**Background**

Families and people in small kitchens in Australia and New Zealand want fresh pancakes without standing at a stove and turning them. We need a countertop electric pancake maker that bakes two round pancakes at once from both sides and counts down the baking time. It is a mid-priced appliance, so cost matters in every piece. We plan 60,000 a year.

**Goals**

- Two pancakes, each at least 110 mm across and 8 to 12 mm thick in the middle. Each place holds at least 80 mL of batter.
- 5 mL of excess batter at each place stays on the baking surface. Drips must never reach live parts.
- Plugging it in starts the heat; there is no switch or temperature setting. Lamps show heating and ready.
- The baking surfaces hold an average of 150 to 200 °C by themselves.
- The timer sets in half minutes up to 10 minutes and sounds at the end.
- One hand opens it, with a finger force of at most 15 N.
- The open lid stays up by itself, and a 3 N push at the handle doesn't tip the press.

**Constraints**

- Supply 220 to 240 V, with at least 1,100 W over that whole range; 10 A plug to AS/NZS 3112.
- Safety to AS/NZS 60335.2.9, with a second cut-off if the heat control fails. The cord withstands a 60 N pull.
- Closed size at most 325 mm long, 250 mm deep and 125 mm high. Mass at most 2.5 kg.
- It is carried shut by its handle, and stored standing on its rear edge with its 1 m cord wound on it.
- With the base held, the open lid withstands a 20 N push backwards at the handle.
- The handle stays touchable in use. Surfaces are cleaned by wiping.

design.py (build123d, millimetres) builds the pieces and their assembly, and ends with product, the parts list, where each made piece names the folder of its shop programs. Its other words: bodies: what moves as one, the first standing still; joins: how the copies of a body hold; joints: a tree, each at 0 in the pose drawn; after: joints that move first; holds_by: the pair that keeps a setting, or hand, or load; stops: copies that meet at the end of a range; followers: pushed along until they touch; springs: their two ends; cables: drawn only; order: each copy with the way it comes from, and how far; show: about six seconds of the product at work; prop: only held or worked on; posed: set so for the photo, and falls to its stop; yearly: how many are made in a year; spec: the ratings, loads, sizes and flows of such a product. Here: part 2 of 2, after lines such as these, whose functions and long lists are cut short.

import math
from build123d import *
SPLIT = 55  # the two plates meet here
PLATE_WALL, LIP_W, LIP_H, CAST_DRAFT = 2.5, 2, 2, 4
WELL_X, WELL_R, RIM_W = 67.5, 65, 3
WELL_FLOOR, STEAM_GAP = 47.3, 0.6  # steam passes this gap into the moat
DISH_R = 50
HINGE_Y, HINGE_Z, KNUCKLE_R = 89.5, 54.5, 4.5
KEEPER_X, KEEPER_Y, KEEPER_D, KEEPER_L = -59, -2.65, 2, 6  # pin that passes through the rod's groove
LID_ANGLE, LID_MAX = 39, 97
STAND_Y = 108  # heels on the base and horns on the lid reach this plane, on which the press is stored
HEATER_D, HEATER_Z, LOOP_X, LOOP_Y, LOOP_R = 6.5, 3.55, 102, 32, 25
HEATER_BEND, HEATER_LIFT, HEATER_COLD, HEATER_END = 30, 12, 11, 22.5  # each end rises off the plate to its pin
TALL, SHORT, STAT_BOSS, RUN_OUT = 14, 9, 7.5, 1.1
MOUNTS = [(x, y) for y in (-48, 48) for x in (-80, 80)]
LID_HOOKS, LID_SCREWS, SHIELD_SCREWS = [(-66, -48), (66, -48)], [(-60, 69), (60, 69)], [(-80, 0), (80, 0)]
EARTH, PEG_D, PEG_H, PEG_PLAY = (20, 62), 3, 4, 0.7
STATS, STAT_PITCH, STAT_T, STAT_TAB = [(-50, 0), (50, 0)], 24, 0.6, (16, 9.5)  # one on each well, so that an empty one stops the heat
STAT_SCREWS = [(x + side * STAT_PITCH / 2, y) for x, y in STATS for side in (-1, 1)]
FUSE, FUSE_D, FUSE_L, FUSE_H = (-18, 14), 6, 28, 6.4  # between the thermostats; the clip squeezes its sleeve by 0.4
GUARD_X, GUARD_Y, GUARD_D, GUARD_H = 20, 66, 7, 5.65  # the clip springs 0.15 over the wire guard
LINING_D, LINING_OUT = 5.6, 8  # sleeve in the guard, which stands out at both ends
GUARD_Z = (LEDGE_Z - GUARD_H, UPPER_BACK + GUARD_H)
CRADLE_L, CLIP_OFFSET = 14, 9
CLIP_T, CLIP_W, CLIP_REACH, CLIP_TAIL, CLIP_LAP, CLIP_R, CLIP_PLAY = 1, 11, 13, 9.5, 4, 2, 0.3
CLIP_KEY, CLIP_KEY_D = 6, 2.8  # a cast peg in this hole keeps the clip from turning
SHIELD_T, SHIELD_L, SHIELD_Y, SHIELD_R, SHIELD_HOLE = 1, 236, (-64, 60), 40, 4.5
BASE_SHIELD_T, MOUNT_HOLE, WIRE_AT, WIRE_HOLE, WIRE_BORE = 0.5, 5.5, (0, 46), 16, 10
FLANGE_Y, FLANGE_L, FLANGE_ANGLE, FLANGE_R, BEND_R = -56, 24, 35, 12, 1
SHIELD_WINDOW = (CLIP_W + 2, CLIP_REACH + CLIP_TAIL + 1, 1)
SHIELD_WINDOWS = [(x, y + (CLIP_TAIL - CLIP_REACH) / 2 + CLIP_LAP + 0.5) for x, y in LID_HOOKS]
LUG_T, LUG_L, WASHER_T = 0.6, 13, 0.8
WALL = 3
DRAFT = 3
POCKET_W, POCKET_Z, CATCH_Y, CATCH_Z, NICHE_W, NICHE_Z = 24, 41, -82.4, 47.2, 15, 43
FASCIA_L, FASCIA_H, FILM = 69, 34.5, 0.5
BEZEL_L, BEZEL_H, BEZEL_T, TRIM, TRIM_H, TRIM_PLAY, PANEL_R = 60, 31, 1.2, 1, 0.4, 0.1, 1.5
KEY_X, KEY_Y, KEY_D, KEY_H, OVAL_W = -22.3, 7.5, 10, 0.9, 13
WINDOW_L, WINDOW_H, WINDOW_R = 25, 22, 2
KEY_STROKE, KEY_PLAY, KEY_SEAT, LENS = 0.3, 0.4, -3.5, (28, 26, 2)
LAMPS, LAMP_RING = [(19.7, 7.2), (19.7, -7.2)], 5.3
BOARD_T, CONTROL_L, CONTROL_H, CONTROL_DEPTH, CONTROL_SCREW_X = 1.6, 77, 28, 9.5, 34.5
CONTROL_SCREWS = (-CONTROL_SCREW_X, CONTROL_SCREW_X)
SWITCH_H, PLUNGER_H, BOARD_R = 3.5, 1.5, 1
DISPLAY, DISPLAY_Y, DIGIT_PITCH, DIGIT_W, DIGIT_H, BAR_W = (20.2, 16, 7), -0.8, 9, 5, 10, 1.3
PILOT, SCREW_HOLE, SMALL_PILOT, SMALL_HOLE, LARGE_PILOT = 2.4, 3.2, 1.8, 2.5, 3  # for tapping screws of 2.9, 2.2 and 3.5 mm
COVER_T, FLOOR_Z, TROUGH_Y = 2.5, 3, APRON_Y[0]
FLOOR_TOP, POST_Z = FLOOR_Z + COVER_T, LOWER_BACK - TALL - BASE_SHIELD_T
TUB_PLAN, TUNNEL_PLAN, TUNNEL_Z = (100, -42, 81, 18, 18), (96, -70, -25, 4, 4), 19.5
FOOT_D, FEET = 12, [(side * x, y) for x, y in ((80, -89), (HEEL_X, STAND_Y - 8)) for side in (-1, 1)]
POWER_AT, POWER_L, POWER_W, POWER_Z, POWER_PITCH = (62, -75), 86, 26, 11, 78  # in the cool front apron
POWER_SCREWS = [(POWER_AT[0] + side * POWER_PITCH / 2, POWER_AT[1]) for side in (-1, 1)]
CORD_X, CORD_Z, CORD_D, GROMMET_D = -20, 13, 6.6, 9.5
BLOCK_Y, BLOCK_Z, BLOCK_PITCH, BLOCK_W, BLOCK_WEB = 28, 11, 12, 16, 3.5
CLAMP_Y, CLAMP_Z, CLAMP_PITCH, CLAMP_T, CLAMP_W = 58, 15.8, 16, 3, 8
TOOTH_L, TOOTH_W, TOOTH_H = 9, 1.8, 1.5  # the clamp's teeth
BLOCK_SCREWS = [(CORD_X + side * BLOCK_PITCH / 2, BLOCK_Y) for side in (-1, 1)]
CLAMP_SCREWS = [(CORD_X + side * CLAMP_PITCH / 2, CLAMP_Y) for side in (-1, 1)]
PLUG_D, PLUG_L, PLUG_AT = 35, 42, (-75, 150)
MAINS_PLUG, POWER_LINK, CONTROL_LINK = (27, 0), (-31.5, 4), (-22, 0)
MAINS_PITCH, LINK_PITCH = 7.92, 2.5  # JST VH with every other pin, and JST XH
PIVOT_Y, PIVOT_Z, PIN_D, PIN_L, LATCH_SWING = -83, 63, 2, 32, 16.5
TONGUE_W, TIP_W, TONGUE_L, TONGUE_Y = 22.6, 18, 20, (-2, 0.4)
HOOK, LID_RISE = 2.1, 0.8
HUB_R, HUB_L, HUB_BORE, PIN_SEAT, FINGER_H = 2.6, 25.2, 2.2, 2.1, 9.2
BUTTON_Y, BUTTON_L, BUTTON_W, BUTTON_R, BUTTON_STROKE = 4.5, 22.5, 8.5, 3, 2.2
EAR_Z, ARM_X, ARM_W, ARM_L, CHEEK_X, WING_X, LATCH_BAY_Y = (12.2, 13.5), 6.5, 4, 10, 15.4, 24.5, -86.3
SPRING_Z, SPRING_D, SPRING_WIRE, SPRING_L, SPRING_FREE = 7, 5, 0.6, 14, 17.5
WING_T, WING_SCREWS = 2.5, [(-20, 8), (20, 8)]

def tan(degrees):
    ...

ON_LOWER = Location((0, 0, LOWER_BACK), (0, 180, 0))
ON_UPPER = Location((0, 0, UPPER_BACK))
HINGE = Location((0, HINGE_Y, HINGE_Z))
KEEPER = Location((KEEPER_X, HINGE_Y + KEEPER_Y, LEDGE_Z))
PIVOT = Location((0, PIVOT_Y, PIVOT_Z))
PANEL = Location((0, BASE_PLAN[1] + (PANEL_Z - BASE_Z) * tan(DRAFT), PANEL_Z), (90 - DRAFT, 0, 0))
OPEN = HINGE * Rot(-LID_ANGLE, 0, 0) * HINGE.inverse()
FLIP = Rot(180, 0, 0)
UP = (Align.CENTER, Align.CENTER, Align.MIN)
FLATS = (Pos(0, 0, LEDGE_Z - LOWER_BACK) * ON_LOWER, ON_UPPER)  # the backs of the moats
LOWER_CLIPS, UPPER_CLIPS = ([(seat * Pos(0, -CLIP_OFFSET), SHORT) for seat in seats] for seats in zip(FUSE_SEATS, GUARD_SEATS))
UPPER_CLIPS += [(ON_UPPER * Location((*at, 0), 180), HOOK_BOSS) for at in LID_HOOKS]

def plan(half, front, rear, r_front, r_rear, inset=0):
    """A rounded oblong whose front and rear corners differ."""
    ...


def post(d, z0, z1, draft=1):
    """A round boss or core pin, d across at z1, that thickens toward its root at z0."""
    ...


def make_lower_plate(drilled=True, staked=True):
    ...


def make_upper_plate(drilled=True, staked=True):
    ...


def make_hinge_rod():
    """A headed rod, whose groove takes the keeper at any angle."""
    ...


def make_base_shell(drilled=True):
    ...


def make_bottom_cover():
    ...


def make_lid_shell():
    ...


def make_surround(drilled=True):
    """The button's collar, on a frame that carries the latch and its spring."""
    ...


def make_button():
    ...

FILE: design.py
def make_latch():
    front, back = TONGUE_Y
    catch = CATCH_Z - LID_RISE - PIVOT_Z
    with BuildPart() as p:
        with BuildSketch(Plane.XZ.offset(-back)):  # tapered tongue, and the finger that the spring presses
            with BuildLine():
                Polyline((0, -TONGUE_L), (TIP_W / 2, -TONGUE_L), (TONGUE_W / 2, -HUB_R), (TONGUE_W / 2, HUB_R), (SPRING_D / 2 + 2, HUB_R), (SPRING_D / 2 + 0.5, FINGER_H), (0, FINGER_H))
                mirror(about=Plane.YZ)
            make_face()
        extrude(amount=back - front)
        with BuildSketch(Plane.YZ):  # hook with its lead-in
            Polygon((back, catch), (back, -TONGUE_L), (back + HOOK, catch - 0.5), (back + HOOK, catch), align=None)
        extrude(amount=TIP_W / 2 - 0.5, both=True)
        chamfer(edges().group_by(Axis.Z)[0].sort_by(Axis.Y)[0], 0.8)
        Cylinder(HUB_R, HUB_L, rotation=(0, 90, 0))
        with BuildSketch(Plane.XZ):
            with Locations((-ARM_X, HUB_R - 1.7), (ARM_X, HUB_R - 1.7)):
                Rectangle(ARM_W + 0.5, 3.4)
        extrude(amount=-ARM_L, taper=0.6)
        with Locations(Location((0, back, SPRING_Z), (-90, 0, 0))):
            add(post(SPRING_D - 2 * SPRING_WIRE - 0.8, 0, 2.5, 5))
        Cylinder(HUB_BORE / 2, HUB_L, rotation=(0, 90, 0), mode=Mode.SUBTRACT)
    return p.part


def make_latch_spring():
    with BuildPart() as p:
        Cylinder(SPRING_D / 2, SPRING_L, align=UP)
        Cylinder(SPRING_D / 2 - SPRING_WIRE, SPRING_L, align=UP, mode=Mode.SUBTRACT)
    return p.part


def heater_end(run):
    return Vector(HEATER_BEND, LOOP_Y, HEATER_Z) + Vector(-run, 0, 0).rotate(Axis.Y, HEATER_LIFT)


def make_heater():
    with BuildPart() as p:
        with BuildLine() as path:
            FilletPolyline((0, -LOOP_Y, HEATER_Z), (LOOP_X, -LOOP_Y, HEATER_Z), (LOOP_X, LOOP_Y, HEATER_Z), heater_end(0), heater_end(HEATER_COLD), radius=LOOP_R)
        with BuildSketch(Plane.YZ):
            with Locations((-LOOP_Y, HEATER_Z)):
                Circle(HEATER_D / 2)
        sweep(path=path.line)
        with Locations(Plane(heater_end(HEATER_COLD), z_dir=heater_end(1) - heater_end(0))):
            Cylinder(HEATER_D / 2 - 0.6, 2.5, align=UP)
            Cylinder(2, HEATER_END - HEATER_COLD, align=UP)  # sleeve over the pin and its weld
        mirror(about=Plane.YZ)
    return p.part


def make_thermostat():
    """Half-inch disc thermostat: 16 mm face, holes 24 mm apart, 4.8 mm tabs."""
    # The screws spring its raised bracket by 0.4, which presses the face on the plate; drawn flat
    with BuildPart() as p:
        Cylinder(8, STAT_TAB[1] + 1, align=UP)
        with BuildSketch(Plane.XY.offset(STAT_BOSS)):
            SlotCenterToCenter(STAT_PITCH, 7.5)
            Circle(9)
            with GridLocations(STAT_PITCH, 0, 2, 1):
                Circle(1.7, mode=Mode.SUBTRACT)
        extrude(amount=STAT_T)
        with Locations((0, 0, STAT_TAB[1])):
            Box(4.8, 2 * STAT_TAB[0], 0.5)
    return p.part


def make_fuse():
    with BuildPart() as p:
        Cylinder(FUSE_D / 2, FUSE_L, rotation=(0, 90, 0))
        chamfer(edges().filter_by(GeomType.CIRCLE), 1.5)
    return p.part


def make_clip():
    """A flat clip: two hook the upper plate into the lid, the others clamp the thermal fuses and the ends of the wire guard."""
    with BuildPart() as p:
        with BuildSketch():
            with Locations((0, (CLIP_REACH - CLIP_TAIL) / 2)):
                RectangleRounded(CLIP_W, CLIP_REACH + CLIP_TAIL, CLIP_R)
            Circle(SHIELD_HOLE / 2, mode=Mode.SUBTRACT)
            with Locations((0, -CLIP_KEY)):
                Circle(CLIP_KEY_D / 2, mode=Mode.SUBTRACT)
        extrude(amount=CLIP_T)
    return p.part

def make_lid_shield():
    with BuildPart() as p:
        with BuildSketch():
            add(plan(SHIELD_L / 2, *SHIELD_Y, SHIELD_R, SHIELD_R))
            with Locations(*MOUNTS):
                Circle(SHIELD_HOLE / 2, mode=Mode.SUBTRACT)
            with Locations(*SHIELD_WINDOWS):
                RectangleRounded(*SHIELD_WINDOW, mode=Mode.SUBTRACT)
        extrude(amount=SHIELD_T)
    return p.part


def make_base_shield():
    """Thin stainless steel, earthed by its two screws. Its flange screens both boards from the heater and from drips."""
    with BuildPart() as p:
        with BuildSketch():
            with Locations((0, FLANGE_Y)):
                Rectangle(SHIELD_L, SHIELD_Y[1] - FLANGE_Y, align=(Align.CENTER, Align.MIN))
            fillet(vertices().group_by(Axis.Y)[-1], SHIELD_R)
            for spots, hole in ((MOUNTS, MOUNT_HOLE), (SHIELD_SCREWS, SHIELD_HOLE), ([WIRE_AT], WIRE_HOLE)):
                with Locations(*spots):
                    Circle(hole / 2, mode=Mode.SUBTRACT)
        extrude(amount=BASE_SHIELD_T)
        fold, edge = Axis((0, FLANGE_Y, BASE_SHIELD_T + BEND_R), (-1, 0, 0)), faces().sort_by(Axis.Y)[0]
        revolve(edge, fold, FLANGE_ANGLE)
        extrude(edge.rotate(fold, FLANGE_ANGLE), FLANGE_L)
        fillet(edges().filter_by(lambda e: e.length < 1).sort_by(Axis.Y)[:2], FLANGE_R)
    return p.part


def make_wire_grommet():
    with BuildPart() as p:
        Cylinder(WIRE_HOLE / 2 + 2, 4.5)
        Cylinder(WIRE_HOLE / 2 + 2, BASE_SHIELD_T + 0.2, mode=Mode.SUBTRACT)
        Cylinder(WIRE_HOLE / 2, 4.5)
        Cylinder(WIRE_BORE / 2, 4.5, mode=Mode.SUBTRACT)
    return p.part


def make_lug():
    with BuildPart() as p:
        with BuildSketch():
            Circle(4)
            Rectangle(LUG_L, 3.6, align=(Align.MIN, Align.CENTER))
            Circle(2.15, mode=Mode.SUBTRACT)
        extrude(amount=LUG_T)
        with Locations((LUG_L - 2.5, 0, LUG_T)):
            Cylinder(1.9, 5, rotation=(0, 90, 0))
    return p.part


def make_lock_washer():
    with BuildPart() as p:
        Cylinder(4, WASHER_T, align=UP)
        Hole(2.15)
    return p.part


def make_fascia():
    with BuildPart() as p:
        with BuildSketch():
            RectangleRounded(FASCIA_L, FASCIA_H, PANEL_R)
            add(trim(TRIM_PLAY), mode=Mode.SUBTRACT)
        extrude(amount=FILM)
    return p.part


def trim(offset=0):
    """The outlines of the key oval, the window and the lamp rings."""
    with BuildSketch() as s:
        with Locations((KEY_X, 0)):
            SlotCenterToCenter(2 * KEY_Y, OVAL_W + 2 * offset, rotation=90)
        RectangleRounded(WINDOW_L + 2 * offset, WINDOW_H + 2 * offset, WINDOW_R + offset)
        with Locations(*LAMPS):
            Circle(LAMP_RING / 2 + offset)
    return s.sketch


def make_bezel():
    """A plate behind the fascia, whose bright rims stand through it."""
    with BuildPart() as p:
        with BuildSketch(Plane.XY.offset(-FILM)):
            RectangleRounded(BEZEL_L, BEZEL_H, PANEL_R)
        extrude(amount=-BEZEL_T)
        with BuildSketch(Plane.XY.offset(-FILM)):
            add(trim())
        extrude(amount=FILM + TRIM_H)
        with BuildSketch(Plane.XY.offset(-FILM - BEZEL_T)):  # guide of the keys
            with Locations((KEY_X, 0)):
                SlotCenterToCenter(2 * KEY_Y, OVAL_W, rotation=90)
        extrude(amount=KEY_SEAT + KEY_PLAY + FILM + BEZEL_T)
        with BuildSketch(Plane.XY.offset(KEY_SEAT)):
            add(trim(-TRIM))
        extrude(amount=1 - KEY_SEAT, taper=0.6, mode=Mode.SUBTRACT)
    return p.part


def make_lens():
    with BuildPart() as p:
        with BuildSketch():
            RectangleRounded(*LENS)
        extrude(amount=FILM)
    return p.part


def make_key():
    """A round key on a shoulder that fills half of the oval, and so can't turn."""
    top, flange, width = KEY_H - KEY_SEAT, KEY_SEAT + CONTROL_DEPTH - SWITCH_H - PLUNGER_H, OVAL_W - 2 * TRIM - 0.5
    with BuildPart() as p:
        for size, height in ((width, -KEY_SEAT - FILM), (width + 1.8, -flange)):
            with BuildSketch():
                Circle(size / 2)
                Rectangle(size, KEY_Y - 0.1, align=(Align.CENTER, Align.MAX))
            extrude(amount=height)
        add(post(KEY_D, 0, top, 0.6))
        fillet(edges().group_by(Axis.Z)[-1], 0.6)
        add(post(KEY_D - 2.8, -flange, top - 1.4), mode=Mode.SUBTRACT)
        add(post(2, top - 1.4, -flange))
        with BuildSketch(Plane.XY.offset(top)):  # arrow
            RegularPolygon(3, 3, rotation=90)
        extrude(amount=0.5)
    return p.part


def make_control_board():
    with BuildPart() as p:
        with BuildSketch():
            RectangleRounded(CONTROL_L, CONTROL_H, BOARD_R)
            with GridLocations(2 * CONTROL_SCREW_X, 0, 2, 1):
                Circle(SMALL_HOLE / 2, mode=Mode.SUBTRACT)
        extrude(amount=BOARD_T)
    return p.part


def make_power_board():
    with BuildPart() as p:
        with BuildSketch():
            RectangleRounded(POWER_L, POWER_W, BOARD_R)
            with GridLocations(POWER_PITCH, 0, 2, 1):
                Circle(SMALL_HOLE / 2, mode=Mode.SUBTRACT)
        extrude(amount=BOARD_T)
    return p.part


def segments():
    """The lit bars of two seven-segment digits, and the decimal point."""
    x, y = DIGIT_W / 2, DIGIT_H / 2
    bars = dict(a=(0, y), b=(x, y / 2), c=(x, -y / 2), d=(0, -y), e=(-x, -y / 2), f=(-x, y / 2), g=(0, 0))
    with BuildSketch() as s:
        for side, lit in ((-1, "abdeg"), (1, "abcdef")):
            for name in lit:
                with Locations((side * DIGIT_PITCH / 2 + bars[name][0], bars[name][1])):
                    SlotOverall(y - 0.8, BAR_W, rotation=0 if name in "adg" else 90)
        with Locations((0, -y)):
            Circle(BAR_W / 2)
    return s.sketch


def make_display():
    with BuildPart() as p:
        Box(*DISPLAY, align=UP)
        with BuildSketch(Plane.XY.offset(DISPLAY[2])):
            add(segments())
        extrude(amount=-1, mode=Mode.SUBTRACT)
        with Locations((0, 0, DISPLAY[2] - 2)):
            Box(DISPLAY[0] - 2, DISPLAY[1] - 2, 1, align=UP, mode=Mode.SUBTRACT)
    return p.part


def make_digits():
    with BuildPart() as p:
        with Locations((0, 0, DISPLAY[2] - 2)):
            Box(DISPLAY[0] - 2, DISPLAY[1] - 2, 1, align=UP)
        with BuildSketch(Plane.XY.offset(DISPLAY[2])):
            add(segments())
        extrude(amount=-1)
    return p.part


def make_lamp():
    """A 3 mm LED on its spacer."""
    with BuildPart() as p:
        Cylinder(1.5, CONTROL_DEPTH + 1.2, align=UP)
        fillet(edges().sort_by(Axis.Z)[-1], 1.4)
        Cylinder(2, CONTROL_DEPTH - 3, align=UP)
    return p.part


def make_switch():
    with BuildPart() as p:
        Box(6, 6, SWITCH_H, align=UP)
        with Locations((0, 0, SWITCH_H)):
            Hole(1.8, 1 + KEY_STROKE)
    return p.part


def make_plunger():
    with BuildPart() as p:
        with Locations((0, 0, SWITCH_H - 1)):
            Cylinder(1.75, PLUNGER_H + 1, align=UP)
    return p.part


def make_terminal_block():
    with BuildPart() as p:
        Box(2 * BLOCK_PITCH, BLOCK_W, BLOCK_WEB, align=UP)
        with GridLocations(BLOCK_PITCH, 0, 3, 1):
            Box(6, BLOCK_W, 12, align=UP)
        with GridLocations(BLOCK_PITCH, 0, 2, 1):
            Hole(SCREW_HOLE / 2)
        with Locations((0, 0, 12)), GridLocations(BLOCK_PITCH, 7, 3, 2):
            Hole(2, 3)
    return p.part


def make_cord_clamp():
    """Two rounded teeth bend the cord over the cover's saddle. Both faces have them, so that it fits either way up."""
    with BuildPart() as p:
        with BuildSketch():
            SlotCenterToCenter(CLAMP_PITCH, CLAMP_W)
            with GridLocations(CLAMP_PITCH, 0, 2, 1):
                Circle(SCREW_HOLE / 2, mode=Mode.SUBTRACT)
        extrude(amount=CLAMP_T)
        with BuildSketch(Plane.XY.offset(CLAMP_T)):
            with GridLocations(0, CLAMP_W - TOOTH_W, 1, 2):
                Rectangle(TOOTH_L, TOOTH_W)
        extrude(amount=TOOTH_H, taper=DRAFT)
        fillet(edges().group_by(Axis.Z)[-1], 0.5)
        mirror(about=Plane.XY.offset(CLAMP_T / 2))
    return p.part


def make_grommet():
    with BuildPart() as p:
        with BuildSketch(Plane.XZ):
            bore, neck, inside = CORD_D / 2, GROMMET_D / 2, -COVER_T - 0.1
            Polygon((bore, inside - 1.5), (neck + 1.2, inside - 1.5), (neck + 1.2, inside), (neck, inside), (neck, 0.1), (neck + 1.2, 0.1), (neck + 1.2, 2), (bore + 0.8, 12), (bore, 12), align=None)
        revolve()
    return p.part


def make_plug():
    """AS/NZS 3112, 10 A."""
    with BuildPart() as p:
        with BuildSketch(Plane.XZ):
            Polygon((0, 0), (PLUG_D / 2, 0), (PLUG_D / 2, -8), (12, -22), (6, -24), (4.5, -PLUG_L), (0, -PLUG_L), align=None)
        revolve()
        with BuildSketch():
            with PolarLocations(7.92, 2, 30, 120, endpoint=True):
                Rectangle(1.6, 6.35)
        extrude(amount=17)
        with Locations((0, -10.31)):
            Box(1.6, 6.35, 20, align=UP)
    return p.part


def make_pancake():  # as the shut lid presses it
    top = SPLIT + LIP_H - 0.3 - WELL_FLOOR
    with BuildPart() as p:
        with BuildSketch(Plane.XZ):
            with BuildLine():
                Polyline((DISH_R - 8, top), (0, top), (0, 0), (WELL_R - 7, 0))
                Spline((WELL_R - 7, 0), (WELL_R - 2.6, 2.6), (WELL_R - 1, top - 3.4), (WELL_R - 3, top - 1.8), tangents=[(1, 0), (-1, 0.2)])
                Spline((WELL_R - 3, top - 1.8), (DISH_R - 8, top), tangents=[(-1, 0.2), (-1, 0)])
            make_face()
        revolve()
    return p.part


def pan_screw(d, length, tapping=False):
    """ISO 7045 machine screw, or a tapping screw, with a cross recess."""
    head, height = {2.2: (4.2, 1.8), 2.9: (5.5, 2.4), 3: (5.6, 2.4), 3.5: (6.6, 2.9), 4: (8, 3.1)}[d]
    with BuildPart() as p:
        Cylinder(head / 2, height, align=UP)
        fillet(edges().sort_by(Axis.Z)[-1], height / 2)
        with BuildSketch(Plane.XY.offset(height)):
            Rectangle(d, d / 5)
            Rectangle(d / 5, d)
        extrude(amount=-height / 2, mode=Mode.SUBTRACT)
        with BuildSketch(Plane.XZ):
            tip, point = (0.1 * d, 0.8 * d) if tapping else (0.385 * d, 0.12 * d)
            Polygon((0, 0), (0, -length), (tip, -length), (d / 2, point - length), (d / 2, 0), align=None)
        revolve()
    return p.part


def make_keeper():
    """ISO 8750 coiled spring pin as fitted; free, it is 2.15 to 2.35 across."""
    with BuildPart() as p:
        Cylinder(KEEPER_D / 2, KEEPER_L, align=UP)
        Hole(KEEPER_D / 4)
    return p.part


def make_latch_pin():
    with BuildPart() as p:
        Cylinder(PIN_D / 2, PIN_L, align=UP)
        chamfer(edges().filter_by(GeomType.CIRCLE), 0.2)
    return p.part


def make_foot():
    return post(FOOT_D - 1.9, 0, -FLOOR_Z, 17.5)


UPPER, LATCH = OPEN * ON_UPPER, OPEN * PIVOT
BOARD = PANEL * Pos(0, 0, -CONTROL_DEPTH)
POWER = Pos(*POWER_AT, POWER_Z)
PLUG = Location((*PLUG_AT, PLUG_D / 2), (0, -90, 0))
BACKS = (ON_LOWER, UPPER)
CLIPS = [pose * foot * Pos(0, 0, height) for pose, clips in ((Location(), LOWER_CLIPS), (OPEN, UPPER_CLIPS)) for foot, height in clips]
STUDS = [flat * Location((*EARTH, SHORT), 180) for flat in (FLATS[0], UPPER)]
SHIELD_STUDS = [ON_LOWER * Pos(*at, TALL + BASE_SHIELD_T) for at in SHIELD_SCREWS]

if __name__ == "__main__":
    heater, thermostat, fuse, clip, lug, washer, key = make_heater(), make_thermostat(), make_fuse(), make_clip(), make_lug(), make_lock_washer(), make_key()
    switch, plunger, lamp, foot, pancake = make_switch(), make_plunger(), make_lamp(), make_foot(), make_pancake()
    m4x10, m4x8, m3x6 = pan_screw(4, 10), pan_screw(4, 8), pan_screw(3, 6)
    short, long, stout = pan_screw(2.2, 6.5, True), pan_screw(2.9, 9.5, True), pan_screw(3.5, 9.5, True)
    assembly = Compound(children=[
        Location() * make_bottom_cover(),  # Bottom cover-1
        Location() * make_base_shell(),  # Base shell-1
        Location() * make_lower_plate(),  # Lower plate-1
        OPEN * make_upper_plate(),  # Upper plate-1
        OPEN * make_lid_shell(),  # Lid shell-1
        HINGE * make_hinge_rod(),  # Hinge rod-1
        KEEPER * Pos(0, 0, 0.5) * make_keeper(),  # Spring pin-1
        *[back * heater for back in BACKS],  # Heater
        Pos(0, 0, POST_Z) * make_base_shield(),  # Base shield-1
        Pos(*WIRE_AT, POST_Z + BASE_SHIELD_T / 2) * make_wire_grommet(),  # Wire grommet-1
        UPPER * Pos(0, 0, TALL) * make_lid_shield(),  # Lid shield-1
        *[back * Pos(*at) * thermostat for back in BACKS for at in STATS],  # Thermostat
        *[back * Pos(*FUSE, FUSE_H) * fuse for back in BACKS],  # Thermal fuse
        *[place * clip for place in CLIPS],  # Clip
        *[stud * lug for stud in STUDS],  # Earth lug
        *[place * washer for place in (*(stud * Pos(0, 0, LUG_T) for stud in STUDS), *SHIELD_STUDS)],  # Lock washer
        *[stud * Pos(0, 0, LUG_T + WASHER_T) * m4x8 for stud in STUDS],  # Earth screw
        *[stud * Pos(0, 0, WASHER_T) * m4x8 for stud in SHIELD_STUDS],  # Base shield screw
        *[place * Pos(0, 0, CLIP_T) * m4x8 for place in CLIPS],  # Clip screw
        *[back * Pos(*at, STAT_BOSS + STAT_T) * m3x6 for back in BACKS for at in STAT_SCREWS],  # Thermostat screw
        *[ON_LOWER * Pos(*at, TALL + BASE_SHIELD_T + COVER_T) * m4x10 for at in MOUNTS],  # Base screw
        *[UPPER * Pos(*at, SHORT + WALL) * m4x10 for at in LID_SCREWS],  # Lid screw
        *[UPPER * Pos(*at, TALL) * FLIP * stout for at in MOUNTS],  # Shield screw
        LATCH * make_surround(),  # Button surround-1
        LATCH * make_button(),  # Button-1
        LATCH * make_latch(),  # Latch-1
        LATCH * Location((-PIN_L / 2, 0, 0), (0, 90, 0)) * make_latch_pin(),  # Latch pin-1
        LATCH * Location((0, TONGUE_Y[1], SPRING_Z), (-90, 0, 0)) * make_latch_spring(),  # Latch spring-1
        *[LATCH * Pos(*at, SPRING_Z) * FLIP * long for at in WING_SCREWS],  # Surround screw
        PANEL * make_bezel(),  # Bezel-1
        PANEL * Pos(0, 0, -FILM) * make_fascia(),  # Fascia-1
        PANEL * Pos(0, 0, -2 * FILM - BEZEL_T) * make_lens(),  # Window-1
        *[PANEL * Location((KEY_X, y, KEY_SEAT), turn) * key for y, turn in ((KEY_Y, 0), (-KEY_Y, 180))],  # Key
        BOARD * Pos(0, 0, -BOARD_T) * make_control_board(),  # Control board-1
        BOARD * Pos(0, DISPLAY_Y) * make_display(),  # Display-1
        BOARD * Pos(0, DISPLAY_Y) * make_digits(),  # Display digits-1
        BOARD * Pos(*LAMPS[0]) * lamp,  # Red lamp-1
        BOARD * Pos(*LAMPS[1]) * lamp,  # Green lamp-1
        *[BOARD * Pos(KEY_X, y) * switch for y in (KEY_Y, -KEY_Y)],  # Switch
        *[BOARD * Pos(KEY_X, y) * plunger for y in (KEY_Y, -KEY_Y)],  # Switch plunger
        *[BOARD * Pos(x, 0, -BOARD_T) * FLIP * short for x in CONTROL_SCREWS],  # Control board screw
        POWER * make_power_board(),  # Power board-1
        *[Pos(*at, POWER_Z + BOARD_T) * short for at in POWER_SCREWS],  # Power board screw
        Pos(CORD_X, BLOCK_Y, BLOCK_Z) * make_terminal_block(),  # Terminal block-1
        *[Pos(*at, BLOCK_Z + BLOCK_WEB) * long for at in BLOCK_SCREWS],  # Block screw
        Pos(CORD_X, CLAMP_Y, CLAMP_Z) * make_cord_clamp(),  # Cord clamp-1
        *[Pos(*at, CLAMP_Z + CLAMP_T) * long for at in CLAMP_SCREWS],  # Clamp screw
        Location((CORD_X, TUB_PLAN[2] + (CORD_Z - FLOOR_Z) * tan(1), CORD_Z), (-90, 0, 0)) * make_grommet(),  # Grommet-1
        PLUG * make_plug(),  # Plug-1
        *[Pos(*at, FLOOR_Z) * foot for at in FEET],  # Foot
        *[Pos(x, 0, WELL_FLOOR) * pancake for x in (-WELL_X, WELL_X)],  # Pancake
    ])


def at(frame, *point):
    return list((frame * Pos(*point)).position)


def way(frame, *vector):
    return list((frame * Pos(*vector)).position - frame.position)


def copies(name, *numbers):
    return [f"{name}-{n}" for n in numbers or (1,)]


def put(names, source=(0, 0, 1), travel=30, frame=Location()):
    return {"put": [names] if isinstance(names, str) else names, "from": way(frame, *source), "travel": travel}


def cable(finish, d, *spots):
    """A cable through (body, point) spots; at each it heads from the last to the next, unless a heading is given."""
    points = [Vector(spot[1]) for spot in spots]
    headings = [(points[min(k + 1, len(spots) - 1)] - points[max(k - 1, 0)]).normalized() for k in range(len(spots))]
    return {"d": d, "finish": finish, "through": [[spot[0], list(p), list(spot[2] if len(spot) > 2 else h)] for spot, p, h in zip(spots, points, headings)]}


def base(*points):
    return [("base", p) for p in points]


def lower(*points):
    return [("base", at(ON_LOWER, *p)) for p in points]


def upper(*points):
    return [("lid", at(UPPER, *p)) for p in points]


def through_shield(x, y, up=1):
    return "base", (WIRE_AT[0] + x, WIRE_AT[1] + y, POST_Z), (0, 0, up)


def tail(start, k):
    """From a way of the terminal block, in a loop on the tub's floor, to below the shield's grommet."""
    return base(start, (start[0], 8, 13), (k - 14, -22 - k, 9), (25, -30 - k, 9), (64 + k, -22 - k, 9), (72 + k, 16, 9), (12 + k, 38, 20))


def over_hinge(dx=0, dz=0, out=0):
    """From the clip on the lower plate round behind the hinge to the clip on the upper one."""
    x, low, high, run = GUARD_X + dx, GUARD_Z[0] + dz, GUARD_Z[1] + dz, (GUARD_Y - CRADLE_L / 2 - out, GUARD_Y, HINGE_Y)
    return [*(("base", (x, y, low), (0, 1, 0)) for y in run), ("base", (0, STAND_Y - GUARD_D / 2 - 0.5 + dx, low), (-1, 0, 0)),
            *(("lid", at(OPEN, -x, y, high), way(OPEN, 0, -1, 0)) for y in run[::-1])]


def made(folder, material, finish, **more):
    return {"folder": folder, "material": material, "finish": finish, **more}


def bought(name, finish, material, grams, **more):
    return {"bought": name, "finish": finish, "material": material, "grams": grams, **more}


# Terminals, the same on both plates' backs
pin = heater_end(HEATER_END)
PIN_LIVE, PIN_NEUTRAL = ((side * pin.X, pin.Y, pin.Z) for side in (1, -1))
(STAT_IN, STAT_OUT), (NEXT_OUT, NEXT_IN) = ([(x, y + side * STAT_TAB[0], STAT_TAB[1]) for side in (1, -1)] for x, y in STATS)  # in series
FUSE_IN, FUSE_OUT = ((FUSE[0] + side * FUSE_L / 2, FUSE[1], FUSE_H) for side in (-1, 1))
TO_FUSE = [(-2, 38, 4), (-2, 28, 4), (-10, 21, 5), (-30, 21, 5), (-37, 17, FUSE_H), FUSE_IN]  # between the heater's cold ends
LOWER_LUG, UPPER_LUG = ((body, at(stud, LUG_L, 0, LUG_T)) for body, stud in zip(("base", "lid"), STUDS))
BLOCK_IN, BLOCK_OUT = ([(CORD_X + k * BLOCK_PITCH, BLOCK_Y + side * BLOCK_W / 2, BLOCK_Z + 4) for k in (-1, 0, 1)] for side in (1, -1))

MAINS_PINS = [at(POWER, MAINS_PLUG[0], MAINS_PLUG[1] + k * MAINS_PITCH, BOARD_T) for k in (1, 0, -1)]  # fused live, heater, neutral
CORD_END = (CORD_X, CLAMP_Y - 8, CORD_Z)
EARTH_BOW = (CORD_X + BLOCK_PITCH, (CORD_END[1] + BLOCK_IN[1][1]) / 2, FLOOR_TOP + 3)
LIVE, EARTHED, NEUTRAL = "brown silicone", "#8fbf2a silicone", "blue silicone"  # glass-braided, for 250 C, the earth green and yellow
SLEEVED = 3  # a core in a stiff glass-fibre sleeve, which also covers its welded or crimped ends
DOWN = (0, 0, -1)
DISPLAY_UNIT, SWITCH_UNIT = "LED display, two digits 10 mm, red, common anode, 2 V 10 mA", "tactile switch 6 x 6 x 5, 12 V 50 mA"
KEYS = (("up", 1, KEY_Y), ("down", 2, -KEY_Y))

product = {
    "name": "Two-well pancake press with timer",
    "yearly": 60000,
    "pieces": {
        # The plates' food faces and knuckles are PTFE, not paint, and their backs and bores are bare
        "Lower plate": made("lower_plate", "aluminium A380", "#1c1c1e paint", set=True),
        "Upper plate": made("upper_plate", "aluminium A380", "#2a2a2c paint", set=True),
        # Shells and cover: heat-resistant phenolic with mixed organic and mineral filler, 1.45 g/cm3, good to 180 C and to 230 C for minutes
        "Base shell": made("base_shell", "bakelite", "#cfd0d2 paint"),
        "Lid shell": made("lid_shell", "bakelite", "#cfd0d2 paint"),
        "Bottom cover": made("bottom_cover", "bakelite", "black plastic"),
        "Hinge rod": made("hinge_rod", "stainless steel 420", "stainless steel"),
        "Lid shield": made("lid_shield", "aluminium 5052-H32", "aluminium"),
        "Base shield": made("base_shield", "stainless steel 304", "stainless steel"),
        "Clip": made("clip", "stainless spring steel 301", "stainless steel"),
        "Button surround": made("surround", "PPS-GF40", "black plastic"),
        "Button": made("button", "PA6-GF30", "black plastic"),
        "Latch": made("latch", "PPS-GF40", "black plastic"),
        "Latch spring": made("latch_spring", "stainless steel 304", "stainless steel"),
        "Bezel": made("bezel", "ABS", "chrome", inside="black plastic"),
        "Fascia": made("fascia", "PC", "#8e9194 plastic"),
        "Window": made("window", "PC", "smoked clear"),
        "Key": made("key", "PC", "#4a4a4c plastic"),
        "Cord clamp": made("cord_clamp", "PA6-GF30 V0", "white plastic"),
        "Control board": made("control_board", "FR4", "black plastic"),
        "Power board": made("power_board", "FR4", "green plastic"),
        "Heater": bought("sheathed tubular heater 6.5 mm, 240 V 700 W +/-5%, sealed cold ends with sleeved pins", "stainless steel", "stainless steel 304", 65),
        "Thermostat": bought("bimetal disc thermostat 175 C, 250 V 10 A, ceramic body, spring bracket 7.9 mm above its face", "white ceramic", "ceramic", 6),
        "Thermal fuse": bought("thermal fuse 240 C, 250 V 10 A, in a silicone sleeve", "white rubber", "silicone", 2),
        "Earth lug": bought("high-temperature crimp ring terminal M4, nickel-plated", "nickel", "steel DC01", 0.6),
        "Lock washer": bought("serrated lock washer DIN 6798 A 4.3", "zinc steel", "spring steel", 0.2),
        "Terminal block": bought("porcelain terminal block, three ways, 250 V 10 A", "white ceramic", "ceramic", 14),
        "Grommet": bought("cord grommet for a 9.5 mm hole", "black rubber", "rubber EPDM", 1),
        "Wire grommet": bought("silicone grommet for a 16 mm hole", "white rubber", "silicone", 2),
        "Spring pin": bought("coiled spring pin ISO 8750 2 x 6", "stainless steel", "stainless spring steel 301", 0.1),
        "Plug": bought("mains plug AS/NZS 3112, 250 V 10 A, on a 3 x 0.75 mm2 cord", "black plastic", "PVC", 35),
        # The 2 V of display and lamps is their forward voltage; each lights from 5 V through 470 ohms
        "Display": bought(DISPLAY_UNIT, "black plastic", "PBT-GF30", 2),
        "Display digits": bought(DISPLAY_UNIT, "#ff2a1e plastic", "epoxy", 0.3),  # only the bars that are lit
        "Red lamp": bought("LED 3 mm red, 2 V 10 mA, on a spacer", "#d8202a plastic", "epoxy", 0.2),
        "Green lamp": bought("LED 3 mm green, 2 V 10 mA, on a spacer", "#12924a plastic", "epoxy", 0.2),
        "Switch": bought(SWITCH_UNIT, "black plastic", "PA6-GF30", 0.25),
        "Switch plunger": bought(SWITCH_UNIT, "black plastic", "PA6-GF30", 0.03),
        "Pancake": {"bought": "pancake", "finish": "#eebf62 paint", "material": "cooked batter", "grams": 60, "prop": True},
        "Foot": {"bought": "FOOT 12x3"},
        "Latch pin": {"bought": "ISO2338 2x32"},
        "Thermostat screw": {"bought": "ISO7045 M3x6"},
        "Shield screw": {"bought": "TAPPING 3.5x9.5"},
        **{name: {"bought": "TAPPING 2.2x6.5"} for name in ("Control board screw", "Power board screw")},
        **{name: {"bought": "ISO7045 M4x8"} for name in ("Earth screw", "Clip screw", "Base shield screw")},
        **{name: {"bought": "ISO7045 M4x10"} for name in ("Base screw", "Lid screw")},
        **{name: {"bought": "TAPPING 2.9x9.5"} for name in ("Surround screw", "Block screw", "Clamp screw")},
    },
    "bodies": {
        "base": ["Bottom cover-1"],
        "lid": ["Lid shell-1", "Upper plate-1", "Heater-2", "Lid shield-1", *copies("Thermostat", 3, 4), "Thermal fuse-2", *copies("Thermostat screw", 5, 6, 7, 8), *copies("Clip", 3, 4, 5, 6),
                *copies("Clip screw", 3, 4, 5, 6), "Earth lug-2", "Lock washer-2", "Earth screw-2", "Button surround-1", "Latch pin-1", "Latch spring-1",
                *copies("Lid screw", 1, 2), *copies("Shield screw", 1, 2, 3, 4), *copies("Surround screw", 1, 2)],
        "button": ["Button-1"],
        "latch": ["Latch-1"],
        **{f"{name} key": [f"Key-{n}"] for name, n, _ in KEYS},
        **{f"{name} switch": [f"Switch plunger-{n}"] for name, n, _ in KEYS},
    },
    "joins": [
        ["Lower plate-1", "Heater-1", "stake"], ["Upper plate-1", "Heater-2", "stake"],
        ["Spring pin-1", "Lower plate-1", "press"],
        ["Grommet-1", "Bottom cover-1", "snap"], ["Wire grommet-1", "Base shield-1", "snap"],
        ["Bezel-1", "Base shell-1", "glue"], ["Fascia-1", "Base shell-1", "glue"], ["Window-1", "Bezel-1", "glue"],
        *[[name, "Control board-1", "solder"] for name in ("Display-1", "Red lamp-1", "Green lamp-1", "Switch-1", "Switch-2")],
        *[[name, "Bottom cover-1", "glue"] for name in copies("Foot", 1, 2, 3, 4)],
        *[[name, "Lower plate-1", "rests"] for name in copies("Pancake", 1, 2)],
    ],
    "joints": [
        # The button is needed only to open: on closing, the hook's ramp rides over the ledge by itself
        {"name": "lid", "type": "hinge", "on": "base", "moves": "lid", "at": at(HINGE), "axis": [-1, 0, 0], "range": [-LID_ANGLE, LID_MAX - LID_ANGLE],
         "after": {"button": BUTTON_STROKE}, "holds_by": "hand", "posed": True},
        {"name": "button", "type": "slide", "on": "lid", "moves": "button", "at": at(LATCH, 0, BUTTON_Y, EAR_Z[1]), "axis": way(OPEN, *DOWN), "range": [0, BUTTON_STROKE]},
        {"name": "latch", "type": "hinge", "on": "lid", "moves": "latch", "at": at(LATCH), "axis": [-1, 0, 0], "range": [0, LATCH_SWING]},
        # Each key rests on its switch, with play toward the bezel
        *[{"name": f"{name} {part}", "type": "slide", "on": "base", "moves": f"{name} {part}", "at": at(PANEL, KEY_X, y), "axis": way(PANEL, *DOWN), "range": [start, KEY_STROKE]}
          for name, _, y in KEYS for part, start in (("key", -KEY_PLAY), ("switch", 0))],
    ],
    "stops": [
        {"joint": "lid", "at": -LID_ANGLE, "between": ["Upper plate-1", "Lower plate-1"]},
        {"joint": "lid", "at": LID_MAX - LID_ANGLE, "between": ["Upper plate-1", "Lower plate-1"]},
        {"joint": "button", "at": 0, "between": ["Button-1", "Button surround-1"]},
        {"joint": "button", "at": BUTTON_STROKE, "between": ["Button-1", "Latch-1"]},
        {"joint": "latch", "at": LATCH_SWING, "between": ["Latch-1", "Upper plate-1"]},
        *[stop for name, n, _ in KEYS for stop in (
            {"joint": f"{name} key", "at": -KEY_PLAY, "between": [f"Key-{n}", "Bezel-1"]}, {"joint": f"{name} key", "at": KEY_STROKE, "between": [f"Key-{n}", f"Switch plunger-{n}"]},
            {"joint": f"{name} switch", "at": KEY_STROKE, "between": [f"Switch plunger-{n}", f"Switch-{n}"]})],
    ],
    "followers": [{"joint": "latch", "between": ["Latch-1", "Button-1"], "toward": -1},
                  *[{"joint": f"{name} switch", "between": [f"Switch plunger-{n}", f"Key-{n}"], "toward": -1} for name, n, _ in KEYS]],
    "springs": [{"copy": "Latch spring-1", "from": ["latch", at(LATCH, 0, TONGUE_Y[1], SPRING_Z)], "to": ["lid", at(LATCH, 0, TONGUE_Y[1] + SPRING_L, SPRING_Z)]}],
    "cables": [
        # The cord is 1 m long; drawn short
        cable("black rubber", CORD_D, ("base", at(PLUG, 0, 0, -PLUG_L), (1, 0, 0)), ("base", (CORD_X + 16, 128, CORD_D / 2), (0, -1, 0)),
              ("base", (CORD_X, TUB_PLAN[2] + 14, CORD_Z), (0, -1, 0)), ("base", CORD_END, (0, -1, 0))),
        # Its earth core lies in a slack bow, and is the last to pull tight if the cord slips
        *[cable(colour, 2.4, *(("base", spot, (0, -1, 0)) for spot in (CORD_END, *bow, end))) for colour, bow, end in zip((LIVE, EARTHED, NEUTRAL), ([], [EARTH_BOW], []), BLOCK_IN)],
        # The harness's tails are long enough to be screwed into the terminal block while the bottom cover stands open like a book
        cable(LIVE, SLEEVED, *tail(BLOCK_OUT[0], 3), through_shield(1, -3), *lower(*TO_FUSE)),
        cable(NEUTRAL, 2, *tail(BLOCK_OUT[2], -4), through_shield(3.5, -0.5), *lower((-4, 39, 8), PIN_NEUTRAL)),
        cable(EARTHED, 2, *tail(BLOCK_OUT[1], -2), through_shield(-1, 3), *lower((1, 56, 6)), LOWER_LUG),
        # On each plate: thermal fuse, both thermostats, heater, joined by links that run inside the heater's loop, clear of the hot sheath
        *[cable(LIVE, SLEEVED, *plate(FUSE_OUT, (-1.5, 20, 6.8), (-8, 23, 9), (-36, 23, 9), (-47, 21, 9.5), STAT_IN)) for plate in (lower, upper)],
        *[cable(LIVE, SLEEVED, *plate(STAT_OUT, (-40, -17, 9), (-15, -9, 7), (15, -9, 7), (40, -17, 9), NEXT_IN)) for plate in (lower, upper)],
        *[cable(LIVE, SLEEVED, *plate(NEXT_OUT, (46, 21, 9), (34, 23, 8), (18, 22, 7), (7, 25, 7), PIN_LIVE)) for plate in (lower, upper)],
        # To the upper plate, which is fed from behind the lower plate's fuse
        cable(LIVE, 2, *lower(FUSE_OUT, (2, 20, 5), (2, 34, 2), (-10, 44, 2)), *over_hinge(-1.2, -0.8, LINING_OUT), *upper((-12, 43, 4), *TO_FUSE)),
        cable("white silicone", SLEEVED, *upper((-12, 43, 4), *TO_FUSE)),  # its sleeve in the lid
        cable(NEUTRAL, 2, *lower(PIN_NEUTRAL, (-15, 42, 5)), *over_hinge(1.2, -0.8, LINING_OUT), *upper((-15, 42, 8), PIN_NEUTRAL)),
        cable(EARTHED, 2, *tail(BLOCK_OUT[1], 0), through_shield(2, 2.5), *lower((-10, 47, 5)), *over_hinge(0, 1.3, LINING_OUT), *upper((-12, 47, 8), (-2, 58, 9)), UPPER_LUG),
        # The wire guard: a close-wound steel coil over a silicone-glass sleeve round the three cores, all drawn as cables
        cable("white silicone", LINING_D, *over_hinge(out=LINING_OUT)),
        cable("stainless steel", GUARD_D, *over_hinge()),
        # Fused live, the lower heater's switched live and neutral end in one plug for the power board
        *[cable(colour, 1.6, *lower(*start), through_shield(-2.5, k, -1), *base((20, 48 + k, 16), (56 + k, 28, 17), (64 + k, -12, 15), (88 + k, -24, 22), (90, -38, 25 + k), (90, -54, 25 + k), (90, -60, 27 + k)),
                *base((x, y + 3, 32)), ("base", (x, y, z), DOWN))
          for colour, start, k, (x, y, z) in zip((LIVE, LIVE, NEUTRAL), ((FUSE_OUT, (2, 22, 9), (2, 36, 9)), (PIN_LIVE, (4, 39, 9)), (PIN_NEUTRAL, (-2, 40, 9))), (-2, 0, 2), MAINS_PINS)],
        # 5 V and signals go behind the drain to the control board, with a plug at each end
        *[cable(f"{colour} silicone", 1.2, ("base", at(POWER, POWER_LINK[0], POWER_LINK[1] + k, BOARD_T), (0, 0, 1)),
                *base((27, -70 + k, 28), (0, -66 + k / 2, 22 + k), (-60, -65, 16 + k), (-72, -70, 20 + k), (-50, -71, 24 + k), (k - 26, -72, 22)),
                *(("base", at(BOARD, CONTROL_LINK[0] + k, CONTROL_LINK[1], -BOARD_T - out), (0, -1, 0)) for out in (12, 0)))
          for colour, k in zip(("red", "black", "white", "yellow"), (n * LINK_PITCH for n in (-1.5, -0.5, 0.5, 1.5)))],
    ],
    "order": [
        {"group": "latch", "steps": [put("Button surround-1"), put("Button-1", DOWN, 40, OPEN), put("Latch spring-1", (0, -1, 0), frame=OPEN), put("Latch-1", (0, -1, 0), frame=OPEN),
                                     put("Latch pin-1", (1, 0, 0), 45)]},
        {"group": "upper plate", "steps": [put("Heater-2"), put("Upper plate-1", DOWN, frame=OPEN), put([*copies("Thermostat", 3, 4), "Thermal fuse-2", "Earth lug-2"], frame=OPEN),
                                           put([*copies("Clip", 3, 4, 5, 6), "Lock washer-2"], frame=OPEN),
                                           put([*copies("Thermostat screw", 5, 6, 7, 8), *copies("Clip screw", 3, 4, 5, 6), "Earth screw-2"], frame=OPEN)]},
        {"group": "lid", "steps": [put("Lid shell-1"), put("@latch", DOWN, 50, OPEN), put(copies("Surround screw", 1, 2), DOWN, 40, OPEN), put("Lid shield-1", DOWN, frame=OPEN),
                                   put(copies("Shield screw", 1, 2, 3, 4), DOWN, frame=OPEN),
                                   {"put": ["@upper plate"], "path": [way(OPEN, 0, CLIP_LAP + 0.5, 0), way(OPEN, 0, 0, -50)]}, put(copies("Lid screw", 1, 2), frame=OPEN)]},
        put("Heater-1"), put("Lower plate-1"), put([*copies("Thermostat", 1, 2), "Thermal fuse-1", "Earth lug-1"], DOWN), put(["Clip-1", "Lock washer-1"], DOWN),
        put([*copies("Thermostat screw", 1, 2, 3, 4), "Clip screw-1", "Earth screw-1"], DOWN),
        put("@lid", travel=60, frame=OPEN), put("Hinge rod-1", (-1, 0, 0), 230), put("Spring pin-1", DOWN), put("Clip-2", DOWN), put("Clip screw-2", DOWN),
        # The base is built on the upturned plates: the shell, then the shield over the harness's tails
        {"group": "timer", "steps": [put("Control board-1"), put(["Display-1", "Display digits-1"], frame=PANEL), put(["Red lamp-1", "Green lamp-1"], frame=PANEL),
                                     put(["Switch-1", "Switch plunger-1"], frame=PANEL), put(["Switch-2", "Switch plunger-2"], frame=PANEL)]},
        {"group": "bezel", "steps": [put("Bezel-1"), put("Window-1", DOWN, frame=PANEL)]},
        {"group": "shell", "steps": [put("Base shell-1"), put("@bezel", frame=PANEL), put("Fascia-1", frame=PANEL), put("Key-1", DOWN, frame=PANEL), put("Key-2", DOWN, frame=PANEL),
                                     {"put": ["@timer"], "path": [way(PANEL, 0, 0, -40), [0, 0, -60]]}, put(copies("Control board screw", 1, 2), DOWN, frame=PANEL)]},
        put("@shell", DOWN, 60),
        {"group": "shield", "steps": [put("Base shield-1"), put("Wire grommet-1")]},
        put("@shield", DOWN, 60), put(copies("Lock washer", 3, 4), DOWN), put(copies("Base shield screw", 1, 2), DOWN),
        # The cover stands open on its front edge for the terminal block's three screws and the two plugs, and goes on last
        {"group": "cover", "steps": [put("Bottom cover-1"), put(copies("Foot", 1, 2, 3, 4), DOWN), put("Grommet-1", (0, 1, 0)), put("Plug-1", (0, 1, 0)),
                                     put(["Power board-1", "Terminal block-1", "Cord clamp-1"], travel=40),
                                     put([*copies("Power board screw", 1, 2), *copies("Block screw", 1, 2), *copies("Clamp screw", 1, 2)], travel=40)]},
        put("@cover", DOWN, 60), put(copies("Base screw", 1, 2, 3, 4), DOWN, 45),
        {"put": copies("Pancake", 1, 2), "path": [[0, 0, 11], [0, -180, 0]]},
    ],
    "show": [
        {"move": {"button": BUTTON_STROKE}, "seconds": 0.3}, {"move": {"lid": -LID_ANGLE}, "seconds": 1}, {"move": {"button": 0}, "seconds": 0.3},
        {"move": {"up key": KEY_STROKE}, "seconds": 0.2}, {"move": {"up key": 0}, "seconds": 0.2}, {"light": True, "seconds": 1.5},
        {"move": {"button": BUTTON_STROKE}, "seconds": 0.3}, {"move": {"lid": LID_MAX - LID_ANGLE}, "seconds": 1.8}, {"move": {"button": 0}, "seconds": 0.3},
    ],
    "spec": {"volts": 240, "watts": 1400, "hot": {"Heater-1": 300, "Heater-2": 300, "Lower plate-1": 190, "Upper plate-1": 190}, "size": [295, None, None], "grams": 1900,
             "work": [{"drive": "button", "by": "finger", "out": "latch", "travel": 14}]},
}
